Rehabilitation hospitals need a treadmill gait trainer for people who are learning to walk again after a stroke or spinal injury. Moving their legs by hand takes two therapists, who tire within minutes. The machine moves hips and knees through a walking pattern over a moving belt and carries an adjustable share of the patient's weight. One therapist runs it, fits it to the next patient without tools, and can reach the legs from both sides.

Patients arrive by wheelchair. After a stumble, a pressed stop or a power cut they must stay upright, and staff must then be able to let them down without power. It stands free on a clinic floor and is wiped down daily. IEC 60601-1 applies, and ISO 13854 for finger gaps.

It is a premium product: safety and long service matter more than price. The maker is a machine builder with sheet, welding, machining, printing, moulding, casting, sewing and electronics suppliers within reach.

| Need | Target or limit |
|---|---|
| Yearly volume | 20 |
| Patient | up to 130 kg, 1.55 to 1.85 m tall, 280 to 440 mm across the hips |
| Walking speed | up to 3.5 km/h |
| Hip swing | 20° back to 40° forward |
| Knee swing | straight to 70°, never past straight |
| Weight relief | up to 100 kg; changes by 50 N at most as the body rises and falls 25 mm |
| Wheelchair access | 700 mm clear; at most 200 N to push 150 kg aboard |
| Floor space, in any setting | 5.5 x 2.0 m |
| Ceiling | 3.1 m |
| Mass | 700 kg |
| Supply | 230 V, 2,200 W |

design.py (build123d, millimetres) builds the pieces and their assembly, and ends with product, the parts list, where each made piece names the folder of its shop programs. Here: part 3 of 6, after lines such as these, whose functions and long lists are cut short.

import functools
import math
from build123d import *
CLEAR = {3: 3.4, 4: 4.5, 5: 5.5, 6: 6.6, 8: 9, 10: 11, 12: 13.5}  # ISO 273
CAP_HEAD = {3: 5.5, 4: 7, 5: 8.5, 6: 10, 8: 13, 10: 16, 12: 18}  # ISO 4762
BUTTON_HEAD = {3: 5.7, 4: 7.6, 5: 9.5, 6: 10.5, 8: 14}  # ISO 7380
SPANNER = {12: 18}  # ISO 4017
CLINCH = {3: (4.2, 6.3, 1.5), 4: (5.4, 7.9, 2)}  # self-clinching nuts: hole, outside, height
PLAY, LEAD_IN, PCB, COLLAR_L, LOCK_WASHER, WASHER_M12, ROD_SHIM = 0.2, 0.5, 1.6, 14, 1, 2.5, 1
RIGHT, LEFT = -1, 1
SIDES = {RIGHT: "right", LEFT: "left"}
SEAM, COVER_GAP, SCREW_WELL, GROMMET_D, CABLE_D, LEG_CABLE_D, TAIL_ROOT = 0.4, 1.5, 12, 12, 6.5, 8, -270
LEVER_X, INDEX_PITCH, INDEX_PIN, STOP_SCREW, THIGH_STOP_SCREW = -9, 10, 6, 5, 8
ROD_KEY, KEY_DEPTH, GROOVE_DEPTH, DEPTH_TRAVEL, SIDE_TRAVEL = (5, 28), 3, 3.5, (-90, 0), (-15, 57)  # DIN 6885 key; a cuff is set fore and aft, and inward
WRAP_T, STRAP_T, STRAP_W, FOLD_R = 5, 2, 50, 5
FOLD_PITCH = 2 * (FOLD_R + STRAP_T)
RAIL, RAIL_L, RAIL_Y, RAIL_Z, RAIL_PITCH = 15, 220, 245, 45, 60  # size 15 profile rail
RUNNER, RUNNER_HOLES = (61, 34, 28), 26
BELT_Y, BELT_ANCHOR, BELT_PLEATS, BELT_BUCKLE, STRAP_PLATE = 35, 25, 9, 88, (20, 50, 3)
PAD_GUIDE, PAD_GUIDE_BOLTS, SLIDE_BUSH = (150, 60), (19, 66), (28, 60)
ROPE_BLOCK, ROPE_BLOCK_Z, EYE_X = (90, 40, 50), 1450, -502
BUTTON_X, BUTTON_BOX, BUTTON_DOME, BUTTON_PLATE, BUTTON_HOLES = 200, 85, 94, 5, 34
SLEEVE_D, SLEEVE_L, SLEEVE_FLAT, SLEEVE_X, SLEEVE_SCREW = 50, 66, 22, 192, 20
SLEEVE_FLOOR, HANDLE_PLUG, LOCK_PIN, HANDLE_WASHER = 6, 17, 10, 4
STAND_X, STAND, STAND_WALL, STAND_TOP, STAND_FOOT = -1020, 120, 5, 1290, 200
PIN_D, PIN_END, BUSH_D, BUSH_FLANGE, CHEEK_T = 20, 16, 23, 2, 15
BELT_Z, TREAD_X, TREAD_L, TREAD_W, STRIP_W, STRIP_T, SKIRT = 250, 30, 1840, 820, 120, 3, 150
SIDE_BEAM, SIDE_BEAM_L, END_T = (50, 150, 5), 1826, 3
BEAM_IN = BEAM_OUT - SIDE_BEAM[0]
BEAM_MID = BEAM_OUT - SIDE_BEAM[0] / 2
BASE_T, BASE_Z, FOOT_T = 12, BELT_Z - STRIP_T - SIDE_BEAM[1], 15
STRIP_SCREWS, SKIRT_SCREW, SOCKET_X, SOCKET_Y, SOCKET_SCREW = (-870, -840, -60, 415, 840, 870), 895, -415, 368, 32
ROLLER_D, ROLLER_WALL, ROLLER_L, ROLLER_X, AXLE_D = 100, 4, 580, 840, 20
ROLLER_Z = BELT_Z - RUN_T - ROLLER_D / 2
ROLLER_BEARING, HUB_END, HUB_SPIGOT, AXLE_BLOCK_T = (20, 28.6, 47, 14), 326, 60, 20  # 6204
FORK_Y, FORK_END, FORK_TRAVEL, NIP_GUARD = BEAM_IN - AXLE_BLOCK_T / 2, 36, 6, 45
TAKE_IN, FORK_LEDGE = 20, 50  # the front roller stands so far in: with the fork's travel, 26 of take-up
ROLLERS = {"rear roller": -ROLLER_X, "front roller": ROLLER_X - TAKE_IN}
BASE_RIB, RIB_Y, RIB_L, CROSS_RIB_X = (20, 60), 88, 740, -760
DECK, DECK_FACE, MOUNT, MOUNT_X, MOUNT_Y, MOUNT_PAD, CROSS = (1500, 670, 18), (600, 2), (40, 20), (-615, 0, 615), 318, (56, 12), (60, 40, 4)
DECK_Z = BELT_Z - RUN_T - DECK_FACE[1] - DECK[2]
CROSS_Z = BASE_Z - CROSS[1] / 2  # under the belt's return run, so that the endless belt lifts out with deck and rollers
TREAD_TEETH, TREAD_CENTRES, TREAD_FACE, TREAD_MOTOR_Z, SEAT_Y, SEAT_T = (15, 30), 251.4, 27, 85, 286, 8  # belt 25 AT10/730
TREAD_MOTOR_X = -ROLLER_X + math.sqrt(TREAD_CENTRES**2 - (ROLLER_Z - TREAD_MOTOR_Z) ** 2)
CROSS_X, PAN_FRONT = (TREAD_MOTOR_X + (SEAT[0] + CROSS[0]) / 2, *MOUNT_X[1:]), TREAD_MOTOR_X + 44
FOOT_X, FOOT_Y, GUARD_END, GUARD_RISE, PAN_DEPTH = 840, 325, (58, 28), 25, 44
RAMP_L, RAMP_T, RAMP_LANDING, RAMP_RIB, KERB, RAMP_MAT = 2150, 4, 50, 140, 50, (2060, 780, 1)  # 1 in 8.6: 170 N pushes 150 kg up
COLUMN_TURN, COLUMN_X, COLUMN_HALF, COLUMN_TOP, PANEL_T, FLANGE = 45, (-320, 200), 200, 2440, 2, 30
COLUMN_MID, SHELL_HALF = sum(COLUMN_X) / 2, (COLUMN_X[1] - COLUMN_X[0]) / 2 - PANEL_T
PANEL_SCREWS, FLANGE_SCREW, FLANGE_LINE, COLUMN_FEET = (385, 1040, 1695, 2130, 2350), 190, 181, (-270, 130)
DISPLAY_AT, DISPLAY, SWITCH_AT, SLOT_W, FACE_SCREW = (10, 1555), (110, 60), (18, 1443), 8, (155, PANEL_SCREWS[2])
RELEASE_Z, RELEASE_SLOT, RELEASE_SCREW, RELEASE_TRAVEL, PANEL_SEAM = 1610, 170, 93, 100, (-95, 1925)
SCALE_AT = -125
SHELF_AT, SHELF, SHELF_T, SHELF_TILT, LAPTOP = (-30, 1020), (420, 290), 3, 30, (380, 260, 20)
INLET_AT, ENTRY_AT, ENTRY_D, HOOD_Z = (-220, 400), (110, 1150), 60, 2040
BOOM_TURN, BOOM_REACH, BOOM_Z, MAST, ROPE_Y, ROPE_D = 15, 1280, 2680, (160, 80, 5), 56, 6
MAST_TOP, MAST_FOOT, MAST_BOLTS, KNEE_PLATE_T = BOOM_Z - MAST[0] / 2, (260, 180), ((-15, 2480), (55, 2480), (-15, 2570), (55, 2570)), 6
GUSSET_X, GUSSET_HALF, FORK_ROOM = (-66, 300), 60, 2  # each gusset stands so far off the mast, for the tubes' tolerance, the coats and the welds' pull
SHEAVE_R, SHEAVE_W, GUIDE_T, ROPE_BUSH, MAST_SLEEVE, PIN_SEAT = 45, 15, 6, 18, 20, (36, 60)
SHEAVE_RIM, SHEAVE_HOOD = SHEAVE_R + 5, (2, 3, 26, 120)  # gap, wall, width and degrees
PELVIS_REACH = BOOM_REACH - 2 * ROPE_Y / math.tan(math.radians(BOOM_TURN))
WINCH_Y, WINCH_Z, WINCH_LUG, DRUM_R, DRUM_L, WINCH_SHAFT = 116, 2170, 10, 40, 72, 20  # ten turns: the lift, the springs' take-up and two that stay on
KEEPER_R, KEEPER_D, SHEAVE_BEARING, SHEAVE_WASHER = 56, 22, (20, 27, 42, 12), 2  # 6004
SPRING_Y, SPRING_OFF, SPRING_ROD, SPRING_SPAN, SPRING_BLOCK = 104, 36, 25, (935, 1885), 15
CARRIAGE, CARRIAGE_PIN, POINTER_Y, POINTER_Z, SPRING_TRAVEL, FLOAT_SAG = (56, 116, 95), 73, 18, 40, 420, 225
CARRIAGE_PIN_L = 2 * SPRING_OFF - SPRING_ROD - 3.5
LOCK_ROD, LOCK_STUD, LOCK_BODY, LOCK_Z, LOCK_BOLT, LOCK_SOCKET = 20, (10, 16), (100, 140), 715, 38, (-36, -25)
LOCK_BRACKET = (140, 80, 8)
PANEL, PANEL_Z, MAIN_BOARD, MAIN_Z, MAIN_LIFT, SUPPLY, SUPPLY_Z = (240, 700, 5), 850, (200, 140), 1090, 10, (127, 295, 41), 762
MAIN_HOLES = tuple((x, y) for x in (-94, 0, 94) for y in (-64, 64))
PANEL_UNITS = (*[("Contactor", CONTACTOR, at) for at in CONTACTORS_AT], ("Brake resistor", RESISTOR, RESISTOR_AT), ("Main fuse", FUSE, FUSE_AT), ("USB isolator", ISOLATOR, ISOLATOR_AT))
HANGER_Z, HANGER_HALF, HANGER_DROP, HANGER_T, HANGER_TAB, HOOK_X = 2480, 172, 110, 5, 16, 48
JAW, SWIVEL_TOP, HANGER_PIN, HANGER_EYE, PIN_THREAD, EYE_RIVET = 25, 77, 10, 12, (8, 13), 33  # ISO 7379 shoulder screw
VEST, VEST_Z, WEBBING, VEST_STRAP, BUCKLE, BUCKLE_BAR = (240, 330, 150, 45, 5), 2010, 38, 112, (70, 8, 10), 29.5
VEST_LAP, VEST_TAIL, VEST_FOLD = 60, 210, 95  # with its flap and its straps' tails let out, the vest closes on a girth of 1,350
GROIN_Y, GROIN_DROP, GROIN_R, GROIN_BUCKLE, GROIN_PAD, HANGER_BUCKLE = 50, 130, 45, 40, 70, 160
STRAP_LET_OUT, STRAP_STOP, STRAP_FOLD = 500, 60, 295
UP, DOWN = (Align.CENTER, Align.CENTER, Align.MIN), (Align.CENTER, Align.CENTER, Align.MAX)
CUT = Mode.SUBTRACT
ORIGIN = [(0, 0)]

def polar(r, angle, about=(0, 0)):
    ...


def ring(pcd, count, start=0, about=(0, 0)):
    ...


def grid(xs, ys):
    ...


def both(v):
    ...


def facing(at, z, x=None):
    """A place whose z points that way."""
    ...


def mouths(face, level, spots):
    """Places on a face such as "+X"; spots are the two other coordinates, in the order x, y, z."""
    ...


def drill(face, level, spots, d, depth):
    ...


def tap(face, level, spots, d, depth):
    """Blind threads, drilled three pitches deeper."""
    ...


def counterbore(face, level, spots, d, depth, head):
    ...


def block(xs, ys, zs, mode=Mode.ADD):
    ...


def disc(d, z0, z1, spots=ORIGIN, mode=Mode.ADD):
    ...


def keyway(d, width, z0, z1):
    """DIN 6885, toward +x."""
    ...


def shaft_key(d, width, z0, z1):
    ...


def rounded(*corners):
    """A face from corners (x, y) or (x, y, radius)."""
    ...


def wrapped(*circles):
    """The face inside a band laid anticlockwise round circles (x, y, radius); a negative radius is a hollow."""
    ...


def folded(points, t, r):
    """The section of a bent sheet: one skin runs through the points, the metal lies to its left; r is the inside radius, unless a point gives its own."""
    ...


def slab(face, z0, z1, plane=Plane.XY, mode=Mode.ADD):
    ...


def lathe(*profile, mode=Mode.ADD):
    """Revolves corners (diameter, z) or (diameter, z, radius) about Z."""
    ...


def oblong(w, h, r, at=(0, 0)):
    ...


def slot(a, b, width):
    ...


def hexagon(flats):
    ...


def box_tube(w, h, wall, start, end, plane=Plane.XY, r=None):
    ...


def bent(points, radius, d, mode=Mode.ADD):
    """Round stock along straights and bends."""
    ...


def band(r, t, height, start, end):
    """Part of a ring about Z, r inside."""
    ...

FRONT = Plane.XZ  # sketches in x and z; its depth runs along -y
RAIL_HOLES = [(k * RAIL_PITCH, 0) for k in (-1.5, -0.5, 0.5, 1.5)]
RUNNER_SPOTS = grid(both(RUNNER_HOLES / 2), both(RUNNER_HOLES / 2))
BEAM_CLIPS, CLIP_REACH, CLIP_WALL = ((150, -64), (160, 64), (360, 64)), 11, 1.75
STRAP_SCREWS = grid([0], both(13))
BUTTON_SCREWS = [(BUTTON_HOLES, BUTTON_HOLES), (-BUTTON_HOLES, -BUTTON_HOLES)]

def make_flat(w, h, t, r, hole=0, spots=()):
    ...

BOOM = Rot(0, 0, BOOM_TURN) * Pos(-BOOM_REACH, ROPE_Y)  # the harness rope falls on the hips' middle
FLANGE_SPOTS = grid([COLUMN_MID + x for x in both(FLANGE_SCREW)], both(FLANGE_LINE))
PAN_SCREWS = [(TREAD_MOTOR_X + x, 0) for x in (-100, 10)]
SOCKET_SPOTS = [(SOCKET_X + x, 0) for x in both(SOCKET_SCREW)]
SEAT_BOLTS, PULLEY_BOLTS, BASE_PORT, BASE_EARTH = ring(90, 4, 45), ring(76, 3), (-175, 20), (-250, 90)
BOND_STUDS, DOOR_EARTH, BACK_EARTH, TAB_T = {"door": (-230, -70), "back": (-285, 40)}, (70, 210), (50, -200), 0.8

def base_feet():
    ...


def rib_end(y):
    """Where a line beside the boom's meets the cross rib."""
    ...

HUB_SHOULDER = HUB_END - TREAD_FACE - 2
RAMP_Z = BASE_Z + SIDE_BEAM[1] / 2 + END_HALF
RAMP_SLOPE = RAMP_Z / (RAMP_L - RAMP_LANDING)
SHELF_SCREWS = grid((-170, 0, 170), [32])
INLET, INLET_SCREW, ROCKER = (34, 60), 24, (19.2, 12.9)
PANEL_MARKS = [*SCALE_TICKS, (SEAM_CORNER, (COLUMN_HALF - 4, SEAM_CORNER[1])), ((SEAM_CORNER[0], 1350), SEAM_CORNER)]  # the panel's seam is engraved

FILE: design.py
def make_column_panel(door):
    """The panel with the unloading scale, or the vented door over the electrics."""
    height = COLUMN_TOP - BASE_Z
    with BuildPart() as panel:
        with BuildSketch():
            add(oblong(2 * COLUMN_HALF, height - 2, 3, (0, height / 2)))
            with Locations((0, -BASE_Z)):
                with Locations(*grid(both(FLANGE_LINE), PANEL_SCREWS)):
                    Circle(CLEAR[4] / 2, mode=CUT)
                if door:
                    with Locations(DOOR_EARTH):
                        Circle(CLEAR[5] / 2, mode=CUT)
                    with Locations((0, 300), (0, 1350)), GridLocations(130, 16, 2, 6):
                        SlotOverall(110, 6, mode=CUT)
                else:
                    with Locations((SCALE_AT, SPRING_SPAN[0] + POINTER_Z + SPRING_TRAVEL / 2)):
                        SlotOverall(SPRING_TRAVEL + 20, SLOT_W, rotation=90, mode=CUT)
                    with Locations((0, RELEASE_Z)):
                        SlotOverall(RELEASE_SLOT, SLOT_W, rotation=90, mode=CUT)
                        with Locations(*grid([0], both(RELEASE_SCREW))):
                            Circle(CLEAR[4] / 2, mode=CUT)
                    with Locations(ENTRY_AT):
                        Circle(ENTRY_D / 2, mode=CUT)
        extrude(amount=-PANEL_T)
        if not door:
            for (x0, y0), (x1, y1) in PANEL_MARKS:
                block((x0 - 0.1, x1 + 0.1), (y0 - 0.1, y1 + 0.1), (-0.3, 0), CUT)
    return panel.part


def make_column_roof():
    with BuildPart() as roof:
        slab(oblong(COLUMN_X[1] - COLUMN_X[0], 2 * COLUMN_HALF, 3, (COLUMN_MID, 0)), 0, PANEL_T)
        slab(Rot(0, 0, BOOM_TURN - COLUMN_TURN) * oblong(MAST[0] + 10, 170, 10), 0, PANEL_T, mode=CUT)
        disc(CLEAR[4], 0, PANEL_T, FLANGE_SPOTS, CUT)
    return roof.part


def make_shelf():
    edge = polar(SHELF[1], 180 + SHELF_TILT)
    with BuildPart() as shelf:
        slab(folded([polar(20, 90 + SHELF_TILT, edge), edge, (0, 0), (0, 50)], SHELF_T, SHELF_T), *both(SHELF[0] / 2), Plane.YZ)
        drill("+Y", 0, SHELF_SCREWS, CLEAR[5], SHELF_T)
    return shelf.part


# ================================================================ weight support
PANEL_BOLTS = grid([0], (-330, 90, 335))
SUPPLY_SCREWS = grid(both(SUPPLY[0] / 2 + 8), both(100))
TERMINAL_AT, TERMINAL_SCREWS, POLE_PITCH, EARTH_AT = (-75, -298), grid([0], both(38)), 10, (46, -285)
UNIT_FOOT = 4
COVER_SPOTS = grid((0, 400, 800, 1200), [0])
FRONT_AXLES = {RIGHT: BOOM_REACH - SHEAVE_R, LEFT: PELVIS_REACH - SHEAVE_R}
SHEAVE_IN = ROPE_Y - SHEAVE_W / 2 - LEAD_IN
SHEAVE_OUT = ROPE_Y + SHEAVE_W / 2 + LEAD_IN
WINCH_BOLTS, DRUM_START, ROPE_HOLES = ring(72, 4, 45), 13, [polar(DRUM_R + 1, 270 + a) for a in both(12)]
KEEPERS = grid([0], both(KEEPER_R))


def make_mast():
    l, w, wall = MAST
    low = BASE_Z + FOOT_T
    with BuildPart() as mast:
        box_tube(l, w, wall, 0, MAST_TOP - low)
        drill("+Y", w / 2, [(x, z - low) for x, z in MAST_BOLTS], MAST_SLEEVE + PLAY, w)
        drill("-X", -l / 2, [(y, PANEL_Z + z - low) for y, z in PANEL_BOLTS], 5, wall)
    return mast.part


def make_boom():
    h, w, wall = MAST
    with BuildPart() as boom:
        box_tube(w, h, wall, -h / 2, BOOM_REACH + 20, Plane.YZ)
        drill("+Y", w / 2, grid((0, *FRONT_AXLES.values()), [0]), AXLE_D + PLAY, w)
        drill("+Z", h / 2, COVER_SPOTS, 5, wall)
    return boom.part


def make_boom_gusset():
    rear, front = GUSSET_X
    with BuildPart() as gusset:
        slab(rounded((rear, -225, 10), (85, -225, 10), (front, -GUSSET_HALF, 10), (front, GUSSET_HALF, 10), (rear, GUSSET_HALF, 10)), *both(KNEE_PLATE_T / 2), FRONT)
        drill("+Y", KNEE_PLATE_T / 2, [(x, z - BOOM_Z) for x, z in MAST_BOLTS], CLEAR[12], KNEE_PLATE_T)
        drill("+Y", KNEE_PLATE_T / 2, ORIGIN, AXLE_D + 2, KNEE_PLATE_T)
    return gusset.part


def make_boom_packer():
    """Between boom and gusset, flush with the gusset's edges: one fillet takes all three."""
    with BuildPart() as packer:
        slab(oblong(GUSSET_X[1] - GUSSET_X[0], 2 * GUSSET_HALF, 10, (sum(GUSSET_X) / 2, 0)), *both(FORK_ROOM / 2), FRONT)
        drill("+Y", FORK_ROOM / 2, ORIGIN, AXLE_D + 2, FORK_ROOM)
    return packer.part


def make_fork_shim():
    """Slid in beside the mast once the boom is on; its sheet is chosen to suit the gap, from 1 to 2.5."""
    (x0, z0), *_, (x1, z1) = MAST_BOLTS
    with BuildPart() as shim:
        slab(oblong(x1 - x0 + 30, z1 - z0 + 40, 10, ((x0 + x1) / 2, (z0 + z1) / 2 - BOOM_Z)), *both(FORK_ROOM / 2), FRONT)
        drill("+Y", FORK_ROOM / 2, [(x, z - BOOM_Z) for x, z in MAST_BOLTS], CLEAR[12], FORK_ROOM)
    return shim.part


def make_sheave_hood():
    """Lies over the rim wherever the rope does, a third of its diameter away: a slack rope can't leave the groove."""
    gap, wall, width, arc = SHEAVE_HOOD
    with BuildPart() as hood:
        band(SHEAVE_RIM + gap, wall, width, *both(arc / 2))
    return hood.part


def make_rope_guide():
    """Keeps the harness rope in its sheave when the hanger swings."""
    with BuildPart() as guide:
        slab(slot((0, 0), (0, ROPE_Y), 32), 0, GUIDE_T)
        drill("-Z", 0, ORIGIN, ROPE_BUSH, GUIDE_T)
    return guide.part


def make_rope_bush():
    bore, d = ROPE_D + 6, ROPE_BUSH + 0.06
    with BuildPart() as bush:
        lathe((bore + 3, 0), (d - 1, 0), (d, LEAD_IN), (d, GUIDE_T), (d + 4, GUIDE_T), (d + 4, GUIDE_T + 4), (bore + 3, GUIDE_T + 4), (bore, GUIDE_T + 1), (bore, 3))
    return bush.part


def make_boom_cover():
    with BuildPart() as cover:
        slab(folded([(-92, -140), (-92, 0), (92, 0), (92, -140)], PANEL_T, PANEL_T), -MAST[0] / 2, BOOM_REACH + 20, Plane.YZ)
        disc(CLEAR[5], 0, PANEL_T, COVER_SPOTS, CUT)
    return cover.part


def make_winch_lug():
    root, half = MAST[1] / 2 - WINCH_Y, KEEPER_R + 14
    with BuildPart() as lug:
        slab(rounded((root, -half), (46, -half, 30), (46, half, 30), (root, half)), *both(WINCH_LUG / 2))
        disc(40.4, *both(WINCH_LUG), mode=CUT)
        disc(CLEAR[6], *both(WINCH_LUG), WINCH_BOLTS, CUT)
        disc(8, *both(WINCH_LUG), KEEPERS, CUT)
    return lug.part


def make_rope_keeper():
    """A roller between the drum's flanges, 2 over the rope: slack turns can't lift or cross."""
    return make_tube(KEEPER_D, 8.5, DRUM_L - 11)


def make_drum():
    barrel, rim, bore = 2 * DRUM_R - ROPE_D, 2 * DRUM_R + 18, WINCH_SHAFT
    with BuildPart() as drum:
        lathe((bore, LEAD_IN), (bore + 1, 0), (rim, 0), (rim, 5), (barrel, 5), (barrel, DRUM_L - 5), (rim, DRUM_L - 5), (rim, DRUM_L), (42, DRUM_L), (42, DRUM_L + 19), (40, DRUM_L + 20), (bore, DRUM_L + 20))
        keyway(bore, 6, 0, DRUM_L + 20)
        drill("+Y", 21, [(0, DRUM_L + 10)], 6, 21)
        drill("+Z", DRUM_L, ROPE_HOLES, ROPE_D + 1, 5)  # the rope's end is rove through both, and spliced
    return drum.part


def make_sheave():
    h, root, seat, floor = SHEAVE_W / 2, 2 * SHEAVE_R - ROPE_D, SHEAVE_BEARING[2] - 0.02, -SHEAVE_BEARING[3] / 2  # N7
    rim, throat = 2 * SHEAVE_RIM, ROPE_D / 2 + 0.5
    with BuildPart() as sheave:
        lathe((seat - 4, -h), (rim, -h), (rim, -throat), (root, -throat, throat), (root, throat, throat), (rim, throat), (rim, h), (seat + 1, h), (seat, h - LEAD_IN), (seat, floor), (seat - 4, floor))
    return sheave.part


def make_sheave_pin(length):
    """The head's underside is z = 0."""
    d = AXLE_D - 0.04
    with BuildPart() as pin:
        lathe((0, -length), (d - 2, -length), (d, 1 - length), (d, 0), (28, 0), (28, 3), (26, 4), (0, 4))
        tap("-Z", -length, ORIGIN, 8, 16)
    return pin.part


def make_pin_seat():
    """Welded into the boom; its set screw keeps the load pin from turning."""
    (d, length), bore = PIN_SEAT, AXLE_D + 2 * PLAY
    with BuildPart() as seat:
        lathe((bore, 0), (d - 2, 0), (d, 1), (d, length - 1), (d - 2, length), (bore + 2, length), (bore, length - 1))
        drill("+X", d / 2, [(0, MAST[1] / 2 - MAST[2])], 6, d / 2)
    return seat.part


SPRING_RODS, LOCK_BOLTS = grid([0], both(SPRING_OFF)), grid(both(LOCK_BOLT), both(LOCK_BOLT))


def make_spring_lug():
    root, half, end = MAST[1] / 2 - SPRING_Y, CARRIAGE[0] / 2 + 2, CARRIAGE[1] / 2 + 2
    with BuildPart() as lug:
        slab(rounded((-half, root), (half, root), (half, end, 20), (-half, end, 20)), 0, SPRING_BLOCK)
        disc(CLEAR[10], 0, SPRING_BLOCK, SPRING_RODS, CUT)
        disc(LOCK_ROD + 3, 0, SPRING_BLOCK, mode=CUT)
    return lug.part


def make_lock_bracket():
    """A channel, welded on by its end near the mast's corners. The lock bears up against its floor, and the rod comes in through the slot."""
    (w, h, t), end = LOCK_BRACKET, LOCK_BODY[0] / 2 + 4
    with BuildPart() as bracket:
        slab(folded([(-w / 2, h), (-w / 2, 0), (w / 2, 0), (w / 2, h)], t, 1.5 * t), -end, SPRING_Y - MAST[1] / 2, FRONT)
        slab(slot((0, 0), (0, end), LOCK_ROD + 4), 0, t, mode=CUT)
        disc(CLEAR[8] + 1, 0, t, LOCK_BOLTS, CUT)  # the lock centres itself on the rod before its screws are tightened
    return bracket.part


def make_spring_carriage():
    """The sheave lies midway between the rods, so the rope doesn't cock it; the slot closes round the rim and keeps a slack rope in the groove."""
    l, w, h = CARRIAGE
    gap, floor = SHEAVE_BEARING[3] / 2 + SHEAVE_WASHER + 0.1, CARRIAGE_PIN - SHEAVE_R - 10
    with BuildPart() as carriage:
        slab(rounded((-w / 2, 0, 2), (w / 2, 0, 2), (w / 2, h), (gap, h, 1), (gap, floor, 7), (-gap, floor, 7), (-gap, h, 1), (-w / 2, h)), *both(l / 2), Plane.YZ)
        disc(SLIDE_BUSH[0], 0, h, SPRING_RODS, CUT)
        disc(LOCK_STUD[0], 0, CARRIAGE_PIN, mode=CUT)
        drill("+Y", w / 2, [(0, CARRIAGE_PIN)], AXLE_D, w)
        drill("-X", -l / 2, [(-POINTER_Y, POINTER_Z)], 6.1, 12)
    return carriage.part


def make_carriage_pin():
    """It is shut in between the carriage's bushes."""
    return make_tube(AXLE_D - 0.04, 0, CARRIAGE_PIN_L)


def pointer_points():
    """Out of the carriage along the boom, then square through the scale panel."""
    turn, y = COLUMN_TURN - BOOM_TURN, POINTER_Y - SPRING_Y
    tip = polar(COLUMN_X[1] + 2, turn, polar(SCALE_AT, turn + 90))
    return [(CARRIAGE[0] / 2 - 12, y, 0), (tip[0] - (tip[1] - y) / math.tan(math.radians(turn)), y, 0), (*tip, 0)]


def make_pointer():
    with BuildPart() as pointer:
        bent(pointer_points(), 12, 6)
    return pointer.part


def make_hanger_yoke():
    half = HANGER_HALF - HANGER_T / 2
    with BuildPart() as yoke:
        slab(rounded((-half, -HANGER_DROP - 10), (half, -HANGER_DROP - 10), (half, 25 - HANGER_DROP), (0, 28, 30), (-half, 25 - HANGER_DROP)), *both(HANGER_T / 2), Plane.YZ)
        block(both(HANGER_T / 2), both(half + HANGER_T), (-HANGER_DROP, HANGER_TAB - HANGER_DROP))
        slab(rounded((-half, -HANGER_DROP - 10), (0, -45, 60), (half, -HANGER_DROP - 10)), *both(HANGER_T), Plane.YZ, CUT)
        drill("+X", HANGER_T / 2, ORIGIN, HANGER_EYE, HANGER_T)
    return yoke.part


def make_hanger_arm():
    with BuildPart() as arm:
        slab(oblong(2 * HOOK_X + 64, 54, 10, (0, 8)), *both(HANGER_T / 2), FRONT)
        block(both(HANGER_T / 2 + PLAY), both(HANGER_T), (-PLAY, HANGER_TAB), CUT)
        for x in both(HOOK_X):
            slab(oblong(WEBBING + 4, 10, 2, (x, 5)), *both(HANGER_T), FRONT, CUT)
    return arm.part


def make_hanger_loop():
    """Through the hanger arm's slot and a buckle, and sewn shut."""
    t, h, low = STRAP_T, BUCKLE[2] / 2, BUCKLE_BAR - HANGER_BUCKLE
    top, lap = -3 * t, h - t - PLAY
    with BuildPart() as loop:
        slab(folded([(h, top), (h, low), (-h, low), (-h, 0), (lap, 0), (lap, top - 1.5 * WEBBING)], t, t), *both(WEBBING / 2), Plane.YZ)
    return loop.part


def make_harness_strap():
    """From the vest up round the buckle's locking bar; its tail, by which it is let out, hangs folded."""
    t, h, bar = STRAP_T, BUCKLE[2] / 2, -HANGER_BUCKLE - BUCKLE_BAR
    low, fold = VEST_Z + 20 - HANGER_Z + HANGER_DROP, bar - STRAP_FOLD
    with BuildPart() as strap:
        slab(folded([(-h, low), (-h, bar), (h, bar), (h, fold), (h + 6 * t, fold), (h + 6 * t, fold + STRAP_LET_OUT + STRAP_STOP - STRAP_FOLD)], t, t), *both(WEBBING / 2), Plane.YZ)
    return strap.part


def make_harness_vest():
    """One end runs on inside the other as a flap, round to the back."""
    x, y, height, r, t = VEST[0] / 2, VEST[1] / 2, *VEST[2:]
    ply = t + 1
    flap = [(x, -24, 2 * t), (x - ply, -4, 2 * t), (x - ply, y - ply, r - ply), (ply - x, y - ply, r - ply), (ply - x, y - ply - VEST_LAP)]
    with BuildPart() as vest:
        slab(folded([(x, 3), (x, y), (-x, y), (-x, -y), (x, -y), *flap], t, r), 0, height)
    return vest.part


def make_vest_strap():
    """Its tail lies folded back over the buckle."""
    t, top, fold = STRAP_T, STRAP_T + BUCKLE[2], BUCKLE_BAR + VEST_FOLD
    back = top + FOLD_PITCH + t
    with BuildPart() as strap:
        slab(folded([(VEST_STRAP, t), (BUCKLE_BAR, t), (BUCKLE_BAR, top), (fold, top, FOLD_R), (fold, back, FOLD_R), (fold + VEST_FOLD - VEST_TAIL, back)], t, t), *both(WEBBING / 2), FRONT)
    return strap.part


def make_groin_strap():
    """Sewn to the vest's back; in front it is drawn tight through a buckle."""
    x, t, bar = VEST[0] / 2, STRAP_T, -GROIN_BUCKLE - BUCKLE_BAR + STRAP_T
    out = x + 2 * t + BUCKLE[2]
    with BuildPart() as strap:
        slab(folded([(out, -GROIN_DROP), (out, bar), (x, bar), (x, -GROIN_DROP, GROIN_R), (-x, -GROIN_DROP, GROIN_R), (-x, 60)], t, t), *both(WEBBING / 2), FRONT)
    return strap.part


def make_groin_pad():
    x, top = VEST[0] / 2, -GROIN_BUCKLE - BUCKLE[0] / 2
    with BuildPart() as pad:
        slab(folded([(-x, top), (-x, -GROIN_DROP), (x, -GROIN_DROP), (x, top)], WRAP_T, GROIN_R - WRAP_T), *both(GROIN_PAD / 2), FRONT)
    return pad.part


def unit_screws(size):
    return grid([0], both(size[1] / 2 + 7))


def make_electrics_panel():
    w, h, t = PANEL
    with BuildPart() as panel:
        slab(oblong(w, h, 6), 0, t)
        disc(CLEAR[5], 0, t, PANEL_BOLTS, CUT)
        disc(3, 0, t, [(x, y + MAIN_Z - PANEL_Z) for x, y in MAIN_HOLES], CUT)
        disc(4, 0, t, [(x, y + SUPPLY_Z - PANEL_Z) for x, y in SUPPLY_SCREWS] + [(TERMINAL_AT[0], TERMINAL_AT[1] + y) for _, y in TERMINAL_SCREWS], CUT)
        for _, size, at in PANEL_UNITS:
            with Locations(at):
                disc(4, 0, t, unit_screws(size), CUT)
        disc(5, 0, t, [EARTH_AT], CUT)
    return panel.part


def make_main_board():
    return make_flat(*MAIN_BOARD, PCB, 3, 3.2, MAIN_HOLES)


# ================================================================ bought parts
def make_tube(d, bore, length):
    with BuildPart() as tube:
        disc(d, 0, length)
        if bore:
            disc(bore, 0, length, mode=CUT)
    return tube.part


def make_screw(kind, d, length):
    tip = [(0, -length), (d - min(0.24 * d, 1.2), -length), (d, min(0.12 * d, 0.6) - length)]
    top = {"cap": d, "button": 0.55 * d}.get(kind, 0)
    with BuildPart() as screw:
        if kind == "cap":
            lathe(*tip, (d, 0), (CAP_HEAD[d], 0), (CAP_HEAD[d], 0.9 * d), (CAP_HEAD[d] - 0.2 * d, top), (0, top))
        elif kind == "button":
            lathe(*tip, (d, 0), (BUTTON_HEAD[d], 0), (BUTTON_HEAD[d], 0.1 * d), (0.8 * BUTTON_HEAD[d], 0.33 * d), (0.8 * d, top), (0, top))
        elif kind == "sunk":
            lathe(*tip, (d, -0.62 * d), (2.24 * d, 0), (0, 0))
        else:
            lathe(*tip, (d, 0), (0, 0))
        if kind == "hex":
            slab(hexagon(SPANNER[d]), 0, 0.64 * d)
        else:
            slab(hexagon({"cap": 0.8, "set": 0.5}.get(kind, 0.62) * d), top - 0.4 * d, top, mode=CUT)
    return screw.part


def make_panel_screw(d, length):
    with BuildPart() as screw:
        add(Pos(0, 0, LOCK_WASHER) * make_screw("button", d, length))
        disc(2 * d, 0, LOCK_WASHER)
    return screw.part


def make_shoulder_screw():
    """The ground shoulder reaches through both cheeks of the swivel, and the nut seats on its end."""
    (d, length), shank = PIN_THREAD, HANGER_PIN - 0.02
    with BuildPart() as screw:
        lathe((0, -JAW - length), (d - 1, -JAW - length), (d, LEAD_IN - JAW - length), (d, -JAW), (shank, -JAW), (shank, 0), (16, 0), (16, 6), (14, 7), (0, 7))
        slab(hexagon(5), 3, 7, mode=CUT)
    return screw.part


def make_nut(d, flats, height, insert=0):
    with BuildPart() as nut:
        slab(hexagon(flats), 0, height)
        if insert:
            disc(0.9 * flats, height, height + insert)
        disc(d, 0, height + insert, mode=CUT)
    return nut.part


def make_clinch_nut(d):
    hole, outside, height = CLINCH[d]
    with BuildPart() as nut:
        lathe((d, -0.9), (hole, -0.9), (hole, 0), (outside, 0), (outside, height), (d, height))
    return nut.part


def make_dowel(d, length):
    c = d / 10
    with BuildPart() as dowel:
        lathe((0, 0), (d - 2 * c, 0), (d, c), (d, length - c), (d - 2 * c, length), (0, length))
    return dowel.part


def make_rod_key():
    width, length = ROD_KEY
    with BuildPart() as key:
        slab(slot(*grid(both((length - width) / 2), [0]), width - 0.02), 0, width)
    return key.part


def make_lock_pin():
    """The head's underside is z = 0; the balls in its tip aren't drawn"""
    d, tip = LOCK_PIN - 0.05, -SLEEVE_D - 8
    with BuildPart() as pin:
        lathe((0, tip), (d - 2, tip), (d, tip + 1), (d, 0), (14, 0), (14, 10), (20, 13), (20, 18, 2), (8, 18), (8, 21), (0, 21))
    return pin.part


def make_spacer(length, stud, d=3, flats=5.5, depth=5.2):
    with BuildPart() as spacer:
        slab(hexagon(flats), 0, length)
        disc(d, -stud, 0)
        disc(d, length - depth, length, mode=CUT)
    return spacer.part


def make_collar(d):
    with BuildPart() as collar:
        disc(d + 12, 0, COLLAR_L)
        disc(d + 0.04, 0, COLLAR_L, mode=CUT)
        drill("+X", d, [(0, COLLAR_L / 2)], 6, d)
    return collar.part


def make_flanged_bush():
    with BuildPart() as bush:
        lathe((PIN_D + 0.06, -10), (BUSH_D + 0.04, -10), (BUSH_D + 0.04, 0), (30, 0), (30, BUSH_FLANGE), (PIN_D + 0.06, BUSH_FLANGE))
    return bush.part


def make_lever(d, stud):
    """An adjustable clamp lever; the stud's tip is z = 0 and the handle points along x."""
    hub, reach = 2 * d + 2, 9 * d
    with BuildPart() as lever:
        lathe((0, 0), (d, 0), (d, stud), (hub, stud), (hub, stud + 22, 3), (0, stud + 22))
        slab(wrapped((0, stud + 14, 5), (reach, stud + 14 + reach / 4, 3)), *both(4), FRONT)
    return lever.part


def make_plunger_body():
    with BuildPart() as body:
        slab(hexagon(14), 0, 8)
        disc(10, -11, 0)
        disc(INDEX_PIN + 0.1, -11, 8, mode=CUT)
        disc(7.8, -10, -1, mode=CUT)
    return body.part


def make_plunger_pin():
    with BuildPart() as pin:
        lathe((0, -18), (INDEX_PIN, -18), (INDEX_PIN, 8), (13, 8), (13, 22), (20, 26), (20, 32, 3), (0, 32))
        disc(7.6, -10, -8)
    return pin.part


def make_grommet(hole, bore, wall):
    h = wall / 2
    with BuildPart() as grommet:
        lathe((bore, -h - 2), (hole + 4, -h - 2, 1), (hole + 4, -h), (hole, -h), (hole, h), (hole + 4, h), (hole + 4, h + 2, 1), (bore, h + 2))
    return grommet.part


def make_cover_plug():
    with BuildPart() as plug:
        lathe((9, 0), (9, -6), (SCREW_WELL - 1, -6), (SCREW_WELL + 0.3, -4), (SCREW_WELL + 0.3, 0), (16, 0), (16, 1.5, 1), (0, 1.5), (0, 0))
    return plug.part


def make_cable_clip(d):
    """A P-clip; the cable runs along x."""
    with BuildPart() as clip:
        block(both(6), (-CLIP_REACH, 6), (0, 2))
        with Locations(facing((0, -CLIP_REACH, d / 2 + CLIP_WALL), (1, 0, 0))):
            Cylinder(d / 2 + CLIP_WALL - PLAY, 12)
            Cylinder(d / 2, 12, mode=CUT)
        disc(CLEAR[5], 0, 2, mode=CUT)
    return clip.part


def make_tie_mount():
    with BuildPart() as mount:
        block(both(10), both(10), (0, 1.5))
        block(both(5), both(3), (1.5, 5))
        block(both(2.5), both(3), (1.5, 3.5), CUT)
    return mount.part


def rail_section(more):
    h, waist = RAIL / 2 + more, RAIL / 2 - 2 + more
    right = [(h, 0), (h, 5), (waist, 7), (waist, 9), (h, 11), (h, RAIL + more)]
    return rounded(*right, *[(-x, y) for x, y in right[::-1]])


def make_rail():
    with BuildPart() as rail:
        slab(rail_section(0), *both(RAIL_L / 2), Plane.YZ)
        counterbore("+Z", RAIL, RAIL_HOLES, 4, RAIL, 5)
    return rail.part


def make_runner():
    l, w, h = RUNNER
    with BuildPart() as runner:
        block(both(l / 2), both(w / 2), (4.3, h))
        slab(rail_section(0.05), *both(l), Plane.YZ, CUT)
        disc(4, h - 6.5, h, RUNNER_SPOTS, CUT)
    return runner.part


def make_eye_bolt():
    """With a rope swivel riveted into its eye."""
    swivel = make_rope_swivel()
    with BuildPart() as bolt:
        disc(10, -17, 0)
        disc(25, 0, 8)
        with Locations(Pos(0, 0, 24) * Rot(90, 0, 90)):
            Torus(17.5, 5)
        add(swivel.moved(Pos(0, 0, EYE_RIVET) * Rot(0, 0, 90)))
        with Locations(Pos(0, 0, EYE_RIVET) * Rot(90, 0, 0)):
            Cylinder(HANGER_PIN / 2 + 1, JAW + 4)
    return bolt.part


def make_buckle(webbing):
    l, rim, t = BUCKLE
    with BuildPart() as buckle:
        slab(oblong(l, webbing + 2 * rim, 6), 0, t)
        for x in both(BUCKLE_BAR - 2.5):
            slab(oblong(5, webbing + 2, 1, (x, 0)), 0, t, mode=CUT)
        slab(oblong(16, webbing + 3 * rim, 4), 2, t - 2)
    return buckle.part


def make_belt_buckle():
    """Its lug is screwed to the back of the pad plate."""
    buckle, top, reach = make_buckle(STRAP_W), BUCKLE[2] + STRAP_T, BELT_BUCKLE - BELT_ANCHOR
    with BuildPart() as anchored:
        add(buckle)
        block((BUCKLE_BAR - 6, reach + STRAP_PLATE[0] / 2), both(STRAP_W / 2 + 2), (top - STRAP_T - STRAP_PLATE[2], top))
        drill("+Z", top, [(reach, y) for _, y in STRAP_SCREWS], CLEAR[5], top)
    return anchored.part


def make_rope_swivel():
    """Its jaw's bolt lies along x; the rope is spliced round the thimble in its eye."""
    with BuildPart() as swivel:
        slab(oblong(24, 50, 10, (0, 13)), *both(JAW / 2), Plane.YZ)
        block(both(JAW / 4), both(12), (-12, 28), CUT)
        drill("+X", JAW / 2, ORIGIN, HANGER_PIN + 0.1, JAW)
        disc(16, 36, 50)
        with Locations(Pos(0, 0, SWIVEL_TOP - 15) * Rot(90, 0, 0)):
            Torus(11, 4)
    return swivel.part


def make_star_knob():
    with BuildPart() as knob:
        lathe((12, 0), (26, 0), (26, 18), (63, 22), (63, 38, 4), (0, 38), (0, 20), (12, 20))
        disc(18, 0, 40, ring(72, 7), CUT)
        drill("+X", 13, [(0, 9)], 4, 13)
    return knob.part

def make_stop_box():
    with BuildPart() as box:
        slab(oblong(BUTTON_BOX, BUTTON_BOX, 6), 0, 26)
        for plane in (FRONT, Plane.YZ):  # a round knock-out boss in each wall
            slab(Face(Wire.make_circle(15, Plane((0, 17, 0)))), *both(BUTTON_BOX / 2), plane)
        slab(Pos(0, 17) * hexagon(22), -BUTTON_BOX / 2 - 18, -BUTTON_BOX / 2, Plane.YZ)  # M20 gland
        disc(4, 0, 10, BUTTON_SCREWS, CUT)
    return box.part


def make_stop_lid():
    box = make_stop_box()
    with BuildPart() as lid:
        slab(oblong(BUTTON_BOX, BUTTON_BOX, 6), 26, 48)
        fillet(lid.edges().group_by(Axis.Z)[-1], 4)
        lathe((0, 48), (76, 48), (70, 62), (0, 62))
        add(box, mode=CUT)
        disc(30.1, 40, 62, mode=CUT)
        disc(7, 42, 48, grid(both(BUTTON_HOLES), both(BUTTON_HOLES)), CUT)
    return lid.part


def make_stop_dome():
    with BuildPart() as dome:
        lathe((0, 46), (30, 46), (30, 70), (80, 70), (86, 58), (BUTTON_DOME, 58), (BUTTON_DOME - 6, 98, 40), (0, 98))
    return dome.part


def make_levelling_foot():
    with BuildPart() as foot:
        lathe((0, 0), (80, 0), (80, 10), (30, 22), (16, 22), (16, BASE_Z + 12), (0, BASE_Z + 12))
        slab(hexagon(24), 22, 32)
    return foot.part


def make_deck_mount():
    with BuildPart() as mount:
        disc(MOUNT[0], 0, MOUNT[1])
        disc(8, -12, 0)
        disc(8, MOUNT[1] - 10, MOUNT[1], mode=CUT)
    return mount.part


def make_belt_motor():
    with BuildPart() as motor:
        disc(50, 0, 3)
        disc(76, -80, 0)
        slab(oblong(80, 80, 8), -18, 0)
        slab(oblong(80, 80, 8), -290, -80)
        disc(16.1, -20, 3, mode=CUT)
        disc(6, -14, 0, SEAT_BOLTS, CUT)
        disc(16, -302, -290, grid(both(18), [0]))
    return motor.part


def make_belt_motor_shaft():
    with BuildPart() as shaft:
        disc(16, -20, 47)
        shaft_key(16, 5, 14, 46)
    return shaft.part


WINCH_RELEASE = 40, 247, -55


def make_winch_motor():
    with BuildPart() as motor:
        slab(oblong(88, 90, 10, (10, 0)), -75, 0)
        disc(40, 0, 3)
        with Locations(facing((40, 45, -37), (0, 1, 0))):
            Cylinder(35, 190, align=UP)
        with Locations(facing(WINCH_RELEASE, (0, -1, 0))):  # the release cable's adjuster
            Cylinder(5, 12, align=UP)
        disc(16, -84, -75)
        disc(WINCH_SHAFT + 0.1, -30, 3, mode=CUT)
        disc(6, -14, 0, WINCH_BOLTS, CUT)
    return motor.part


def make_winch_shaft():
    end = WINCH_LUG / 2 + DRUM_START + DRUM_L + 20
    with BuildPart() as shaft:
        disc(WINCH_SHAFT - 0.03, -30, end)
        shaft_key(WINCH_SHAFT, 6, end - 74, end - 4)
    return shaft.part


def make_rod_lock():
    size, length = LOCK_BODY
    with BuildPart() as lock:
        slab(oblong(size, size, 8), -length, 0)
        with Locations(*mouths("-X", -size / 2, [LOCK_SOCKET])):
            Cylinder(6, 12, align=UP)
        disc(LOCK_ROD + 0.1, -length, 0, mode=CUT)
        disc(8, -20, 0, LOCK_BOLTS, CUT)
    return lock.part


def make_lock_rod():
    """Its shoulder is z = 0; it stays in the lock over the carriage's whole travel."""
    with BuildPart() as rod:
        disc(LOCK_ROD, LOCK_Z - LOCK_BODY[1] - SPRING_SPAN[0] - SPRING_TRAVEL, 0)
        disc(LOCK_STUD[0], 0, LOCK_STUD[1])
    return rod.part


def make_release_guide():
    with BuildPart() as guide:
        block(both(12), both(RELEASE_SCREW + 7), (-16, -PANEL_T))
        block(both(3.1), both(RELEASE_SLOT / 2), (-12, -PANEL_T), CUT)
        disc(4, -12, -PANEL_T, grid([0], both(RELEASE_SCREW)), CUT)
    return guide.part


def make_release_handle():
    top = RELEASE_SLOT / 2 - 10
    with BuildPart() as handle:
        block(both(3), (top - 30, top), (-11.9, 3))
        slab(rounded((top - 30, 2), (top, 2), (top - 14, 12, 10), (top - 14, 34, 4), (top - 24, 34, 4)), *both(8), Plane.YZ)
    return handle.part


def make_load_pin():
    with BuildPart() as pin:
        disc(AXLE_D, -2 * SHEAVE_OUT - 16, 0)
        disc(36, 0, 20)
        with Locations(facing((0, 0, 10), (1, 0, 0))):
            Cylinder(6, 30, align=UP)
    return pin.part


def make_display():
    w, h = DISPLAY
    with BuildPart() as display:
        slab(oblong(w + 24, h + 12, 3), 0, 3)
        block(both(w / 2), both(h / 2), (-16, 4))
        disc(CLEAR[3], 0, 3, grid(both(w / 2 + 7), both(h / 2)), CUT)
    return display.part


def make_fitting(d, height, r, bore=0):
    """A panel part with an M16 neck."""
    with BuildPart() as fitting:
        lathe((0, -26), (16, -26), (16, 0), (d, 0), (d, height, r), (0, height))
        if bore:
            disc(bore, height - 12, height, mode=CUT)
    return fitting.part


def make_knob():
    with BuildPart() as knob:
        lathe((0, -8), (6, -8), (6, 5), (24, 5), (24, 16), (58, 20, 5), (58, 44, 16), (0, 44))
    return knob.part


def make_rocker():
    with BuildPart() as switch:
        block(both(10.5), both(7.5), (0, 2))
        block(both(9.5), both(6.35), (-11, 0))
        block(both(3.9), both(2.4), (-17, -11))
        slab(rounded((-8.3, 2), (8.3, 2), (8.3, 5), (-8.3, 3)), *both(5), FRONT)
        slab(rounded((-10.2, -PANEL_T), (-9.5, -8), (9.5, -8), (10.2, -PANEL_T)), *both(2), FRONT)
    return switch.part


def make_inlet():
    with BuildPart() as inlet:
        slab(oblong(2 * INLET_SCREW + 12, INLET[1] + 8, 4), 0, 3)
        block(both(INLET[0] / 2), both(INLET[1] / 2), (-60, 0))
        slab(oblong(30, 22, 3, (0, -14)), -16, 3, mode=CUT)  # IEC 60320 C20
        block(both(11), (6, 26), (3, 7))
        disc(CLEAR[3], 0, 3, grid(both(INLET_SCREW), [0]), CUT)
    return inlet.part


def make_supply():
    w, l, h = SUPPLY
    with BuildPart() as supply:
        block(both(w / 2), both(l / 2), (0, h))
        block(both(w / 2 + 15), both(l / 2 - 10), (0, 2))
        disc(CLEAR[4], 0, 2, SUPPLY_SCREWS, CUT)
        with Locations((0, 0, h)), GridLocations(0, 12, 1, 12):
            Box(90, 5, 4, mode=CUT)
    return supply.part


def make_earth_tab():
    with BuildPart() as tab:
        slab(folded([(0, 0), (10, 0), (10, 12)], TAB_T, TAB_T), *both(3.15), FRONT)
        disc(10, 0, TAB_T)
        disc(5.3, 0, TAB_T, mode=CUT)
    return tab.part


def make_footed(size):
    """A contactor, a resistor, a fuse holder or an isolator, with a foot at each end."""
    w, l, h = size
    with BuildPart() as unit:
        slab(oblong(w, l, 2), 0, h)
        slab(slot(*unit_screws(size), 12), 0, UNIT_FOOT)
        disc(CLEAR[4], 0, UNIT_FOOT, unit_screws(size), CUT)
    return unit.part


def make_terminal_block():
    with BuildPart() as terminal:
        block(both(18), both(30), (0, 34))
        block(both(8), both(44), (0, 2))
        disc(CLEAR[4], 0, 2, TERMINAL_SCREWS, CUT)
    return terminal.part


LAPTOP_LID = (-30, -22)


def make_laptop():
    w, l, t = LAPTOP
    front = 2 * SHELF_T - SHELF[1]
    with BuildPart() as laptop:
        with Locations(Rot(SHELF_TILT, 0, 0)):
            block(both(w / 2), (front, front + l), (SHELF_T, t))
            block(both(w / 2), (front - SHELF_T, front), (2 * SHELF_T, t))
            block(both(55), (front + 15, front + 85), (t - 1, t), CUT)
            with Locations((0, front + 170, t)), GridLocations(22, 22, 15, 5):
                Box(18, 18, 3)
        block(both(w / 2), LAPTOP_LID, (-8, l + 30))
    return laptop.part


# ================================================================ where each copy goes, and when
X, Y, Z = Vector(1, 0, 0), Vector(0, 1, 0), Vector(0, 0, 1)
HERE = Location()
PLACES, BODIES = {}, {"frame": []}
JOINS, JOINTS, STOPS, COUPLES, MOTORS, SPRINGS, ROPES, HARNESSES, TOOLS = ([] for _ in range(9))


def numbers(v):
    return [round(c, 4) for c in v]


class Frame:
    """A set of axes, right-handed or mirrored, so that one layout serves both sides."""

    def __init__(self, place=HERE, mirrored=False):
        self.place, self.mirrored = place, mirrored

    def __mul__(self, local):
        if self.mirrored:
            axes = Plane(local)
            origin, x, z = (Vector(v.X, v.Y, -v.Z) for v in (axes.origin, axes.x_dir, axes.z_dir))
            local = facing(origin, -z, x)
        return Frame(self.place * local, self.mirrored)

    def proper(self, across):
        """The place of a piece that is symmetric across that axis of its own."""
        return self.place * {"x": Rot(0, 180, 0), "y": Rot(180, 0, 0), "z": HERE}[across] if self.mirrored else self.place

    def point(self, *p):
        return numbers((self * Pos(*p)).place.position)

    def way(self, v):
        return numbers((self * Pos(*v)).place.position - self.place.position)


WORLD = Frame()
TREAD = WORLD * Pos(TREAD_X, 0)
HALF = {s: Frame(Rot(90, 0, 0), s == RIGHT) * Rot(-90, 0, 0) for s in SIDES}  # y points outward
FORWARD = facing((0, 0, 0), X, Y)


def join(how, copy, *others):
    JOINS.extend([copy, other, how] for other in others)


def joint(name, kind, on, moves, frame, axis, **more):
    JOINTS.append({"name": name, "type": kind, "on": on, "moves": moves, "at": frame.point(0, 0, 0), "axis": frame.way(axis), **more})


def stops(name, ends, *between):
    STOPS.extend({"joint": name, "at": end, "between": list(between)} for end in ends)


def place(piece, body, frame, across="y"):
    PLACES.setdefault(piece, []).append(frame.proper(across))
    copy = f"{piece}-{len(PLACES[piece])}"
    BODIES.setdefault(body, []).append(copy)
    return copy


class Bench:
    """The steps of one sub-assembly; body is what the next pieces belong to."""

    def __init__(self, name, body):
        self.name, self.body, self.steps = name, body, []

    def step(self, copies, way, travel):
        self.steps.append({"put": list(copies), **({"in_place": way} if isinstance(way, str) else {"from": way, "travel": travel})})
        return copies

    def put(self, piece, frame, way=Z, travel=60, across="y", body=None):
        return self.step([place(piece, body or self.body, frame, across)], way if isinstance(way, str) else frame.way(way), travel)[0]

    def lead(self, piece, frame, *moves, across="y"):
        """For a way in of several moves, given from its place outward."""
        copy = place(piece, self.body, frame, across)
        self.steps.append({"put": [copy], "path": [frame.way(move) for move in moves]})
        return copy

    def unit(self, parts, frame, way=Z, travel=60):
        return self.step([place(piece, body, frame) for piece, body in parts.items()], frame.way(way), travel)

    def fit(self, piece, frame, face, level, spots, travel=None, body=None):
        """Screws, pins and the like, each along the normal of a face."""
        seats = [frame * m for m in mouths(face, level, spots)]
        return self.step([place(piece, body or self.body, s) for s in seats], seats[0].way(Z), travel or int(piece.rpartition("x")[2]) + 15)

    def hook(self, piece, frame, angle):
        """Brought up from below, and swung into its hole about y."""
        seat = Frame(frame.proper("y"))
        copy = self.put(piece, seat, -Z)
        self.steps[-1]["turn"] = {"at": seat.point(0, 0, 0), "axis": seat.way(Y), "angle": angle}
        return copy

    def take(self, other, way, travel=None, then=None):
        self.steps.append({"group": other.name, "steps": other.steps})
        if then is None:
            self.step(["@" + other.name], way if isinstance(way, str) else numbers(way), travel)
        else:
            self.steps.append({"put": ["@" + other.name], "path": [numbers(way * travel), numbers(then)]})


def collar(bench, d, frame, way, travel, body=None):
    copy = bench.put(f"Collar {d}", frame, way, travel, body=body)
    bench.fit("Set screw M6x8", frame, "+X", d / 2 + 8, [(0, COLLAR_L / 2)], body=body)
    return copy


def retain(bench, axle, end):
    bench.fit("Wide washer M8", axle, "-Z", end, ORIGIN, 20)
    bench.fit("Cap screw M8x16", axle, "-Z", end - 2, ORIGIN)


def bond(bench, frame, level, spots):
    """A panel's screws; their captive serrated washers bite through the paint and earth it."""
    bench.fit("Panel screw M4x8", frame, "+Z", level, spots)


def lay_roller(name, x):
    bench, axis = Bench(name, name), TREAD * Pos(x, 0, ROLLER_Z)
    tube = bench.put("Roller tube", axis * facing((0, -ROLLER_L / 2, 0), Y))
    ends = [axis * facing((0, s * HUB_END, 0), Y * s) for s in SIDES]
    bench.put("Roller sleeve", axis * facing((0, ROLLER_BEARING[3] - HUB_END, 0), Y), travel=640, body="frame")
    for end in ends:
        hub = bench.put("Roller hub", end)
        outer, _ = bench.unit({"Roller bearing outer": name, "Roller bearing inner": "frame"}, end * Pos(0, 0, -ROLLER_BEARING[3]))
        join("weld", hub, tube)
        join("press", hub, outer)
    if x < 0:
        bench.put("Roller pulley", end * Pos(0, 0, HUB_SHOULDER - HUB_END))
        bench.fit("Cap screw M5x35", end, "+Z", 0, PULLEY_BOLTS)
    bench.put("Roller axle", axis * facing((0, 0, 0), Y, X), travel=720, body="frame")
    for end in ends:
        bench.put("Axle spacer", end, body="frame")
    return bench


def lay_treadmill(main):
    bench = Bench("treadmill frame", "frame")
    base = bench.put("Base plate", WORLD * Pos(STAND_X, 0, BASE_Z))
    beams = [bench.put("Side beam", TREAD * Pos(0, s * BEAM_MID, BASE_Z + SIDE_BEAM[1] / 2)) for s in SIDES]
    members = [bench.put("Cross member", TREAD * Pos(x, 0, CROSS_Z), -Z) for x in CROSS_X]
    for piece in (base, *members, bench.put("Foot bar", TREAD * Pos(FOOT_X, 0, BASE_Z - BASE_T), -Z)):
        join("weld", piece, *beams)  # MIG fillets, as on mast, boom and stand
    cross = bench.put("Cross rib", WORLD * Pos(CROSS_RIB_X, 0, BASE_Z - BASE_T), -Z)
    join("weld", base, cross)
    for y in both(RIB_Y):
        join("weld", bench.put("Base rib", WORLD * Pos(*rib_end(y), BASE_Z - BASE_T) * Rot(0, 0, BOOM_TURN), -Z), base, cross)
    for s, beam in zip(SIDES, beams):
        join("weld", beam, *[bench.put("Mount pad", HALF[s] * Pos(TREAD_X + x, BEAM_IN - MOUNT_PAD[0] / 2, DECK_Z - MOUNT[1] - MOUNT_PAD[1]), travel=80, across="x") for x in MOUNT_X])
        for end in (1, -1):
            join("weld", beam, bench.put("Axle fork", TREAD * Pos(end * ROLLER_X, s * FORK_Y, ROLLER_Z) * Rot(0, 0, 90 - 90 * end), travel=100))
    seat = bench.put("Motor seat", TREAD * Pos(TREAD_MOTOR_X, SEAT_Y, TREAD_MOTOR_Z), -Z)
    join("weld", bench.put("Drive guard", TREAD * Pos(0, SEAT_Y + SEAT_T, BASE_Z)), base, seat)
    join("weld", seat, members[0], bench.put("Drive guard end", TREAD * Pos(PAN_FRONT, SEAT_Y + SEAT_T + GUARD_END[0] / 2, BASE_Z + 1 + GUARD_END[1] / 2) * FORWARD))
    for k, spot in enumerate(base_feet() + grid([TREAD_X + FOOT_X], both(FOOT_Y)), 1):
        foot = Bench(f"foot {k}", "frame")
        foot.put("Levelling foot", WORLD * Pos(*spot))
        foot.put("Jam nut M16", WORLD * Pos(*spot, BASE_Z - BASE_T - 8))
        bench.take(foot, -Z, 80)
    bench.put("Port grommet", Frame(BOOM) * Pos(*BASE_PORT, BASE_Z - BASE_T / 2), travel=30)
    shaft = TREAD * facing((TREAD_MOTOR_X, SEAT_Y, TREAD_MOTOR_Z), Y, X)
    servo, wheel = Bench("belt servo", "belt motor"), shaft * Pos(0, 0, HUB_SHOULDER - SEAT_Y)
    motor = servo.unit({"Belt motor": "frame", "Belt motor shaft": "belt motor"}, shaft)
    pulley = servo.put("Belt motor pulley", wheel, travel=40)  # it has no flanges and passes the seat's slot; those of the roller's pulley guide the belt
    servo.fit("Set screw M4x6", wheel, "+X", 16, [(0, TREAD_FACE + 5.5)])
    bench.take(servo, -Y, 60)
    bench.fit("Button screw M6x20", shaft, "+Z", SEAT_T, SEAT_BOLTS)
    lay_ties(bench, base)
    main.take(bench, Z, 300)

    main.fit("Deck mount", TREAD, "+Z", DECK_Z - MOUNT[1], grid(MOUNT_X, both(MOUNT_Y)), 70)
    track, deck = Bench("track", "frame"), Bench("deck", "frame")
    join("glue", deck.put("Deck", TREAD * Pos(0, 0, DECK_Z)), deck.put("Deck face", TREAD * Pos(0, 0, DECK_Z + DECK[2])))
    belt = track.put("Running belt", TREAD * Pos(-TAKE_IN / 2, 0, ROLLER_Z))
    for inside in (*[lay_roller(name, x) for name, x in ROLLERS.items()], deck):
        track.take(inside, Y, 700)
    main.take(track, Z, 200)
    run = Vector(-ROLLER_X - TREAD_MOTOR_X, 0, ROLLER_Z - TREAD_MOTOR_Z)
    drive = main.put("Drive belt", TREAD * facing((TREAD_MOTOR_X, HUB_SHOULDER + 1 + TREAD_FACE / 2, TREAD_MOTOR_Z), Y, run), "wound")  # slipped over the axle's end, which still lifts out of its fork
    for screw, face, end in (("Cap screw M8x40", "-X", -1), ("Cap screw M8x70", "+X", 1)):
        main.fit(screw, TREAD, face, end * (ROLLER_X + FORK_END), grid(both(FORK_Y), [ROLLER_Z]))
    main.fit("Cap screw M8x16", TREAD, "+Z", DECK_Z + DECK[2] / 2, grid(MOUNT_X, both(MOUNT_Y)))
    pan = TREAD * Pos(0, BEAM_MID, BASE_Z)
    main.lead("Belt pan", pan, Y * 5, -Z * (PAN_DEPTH - 2), Y * 150)
    main.fit("Button screw M5x10", pan, "-Z", -3, PAN_SCREWS)
    middle = BASE_Z + SIDE_BEAM[1] / 2
    for turn in (180, 0):
        main.put("End cover", TREAD * Rot(0, 0, turn) * Pos(TREAD_L / 2, 0, middle), X)
    for s, side in SIDES.items():
        top = HALF[s] * Pos(TREAD_X, BEAM_MID, BELT_Z)
        main.put(f"Side strip {side}", top, travel=160)
        main.fit("Button screw M5x10", top, "+Z", 0, grid(STRIP_SCREWS, [0]))
        main.fit("Button screw M5x12", top, "+Y", TREAD_W / 2 - BEAM_MID, [(-SKIRT_SCREW, middle - BELT_Z)])
        socket = top * Pos(SOCKET_X, SOCKET_Y - BEAM_MID)
        main.put("Post socket", socket, across="x")
        main.fit("Cap screw M5x14", top, "+Z", 6, SOCKET_SPOTS)
        main.put("Short lever", socket * facing((0, 9, 34), Y, Z))
    ramp = Bench("ramp", "frame")
    plate = ramp.put("Ramp", TREAD * Pos(TREAD_L / 2, 0))
    for piece, half in (("Ramp rib", RAMP_RIB), ("Ramp side", (TREAD_W + RAMP_T) / 2)):
        join("weld", plate, *[ramp.put(piece, TREAD * Pos(TREAD_L / 2, y), -Z) for y in both(half)])  # TIG
    join("glue", plate, ramp.put("Ramp tread", TREAD * facing(((TREAD_L + RAMP_L + RAMP_LANDING) / 2, 0, RAMP_Z / 2), (RAMP_SLOPE, 0, 1), (1, 0, -RAMP_SLOPE)) * Pos(0, 0, RAMP_T)))
    main.take(ramp, X, 80)
    for s in SIDES:
        main.fit("Cap screw M5x16", HALF[s], "+Y", TREAD_W / 2 + RAMP_T, [(TREAD_X + SKIRT_SCREW, middle)])

    joint("belt", "hinge", "frame", "rear roller", TREAD * Pos(-ROLLER_X, 0, ROLLER_Z), -Y)
    joint("front roller", "hinge", "frame", "front roller", TREAD * Pos(ROLLERS["front roller"], 0, ROLLER_Z), -Y)
    joint("belt motor", "hinge", "frame", "belt motor", shaft, -Z)
    COUPLES.append({"follows": "front roller", "drive": "belt", "between": ["Roller tube-2", "Roller tube-1"], "belt": belt})
    COUPLES.append({"follows": "belt motor", "drive": "belt", "between": [pulley, "Roller pulley-1"], "belt": drive})
    MOTORS.append({"joint": "belt", "by": motor, "rated": 26, "peak": 40, "speed": 1280, "brake": False})  # 2.4 N m x 6 x 2 x 0.9, 4 km/h; the peak is limited for the toothed belt


def lay_sheave(bench, name, axle, way=Z, travel=60):
    """A sheave on its ball bearing, between two washers that bear on the inner ring."""
    half, wheel = SHEAVE_BEARING[3] / 2, Bench(name, name)
    sheave = wheel.put("Sheave", axle)
    outer, _ = wheel.unit({"Sheave bearing outer": name, "Sheave bearing inner": bench.body}, axle * Pos(0, 0, -half))
    join("press", sheave, outer)
    for face, level in (("-Z", -half), ("+Z", half)):
        wheel.fit("Sheave washer", axle, face, level, ORIGIN, 20, bench.body)
    bench.take(wheel, axle.way(way), travel)


SWIVEL_Z = {RIGHT: HANGER_Z, LEFT: ROPE_BLOCK_Z + ROPE_BLOCK[2] / 2 + EYE_RIVET}
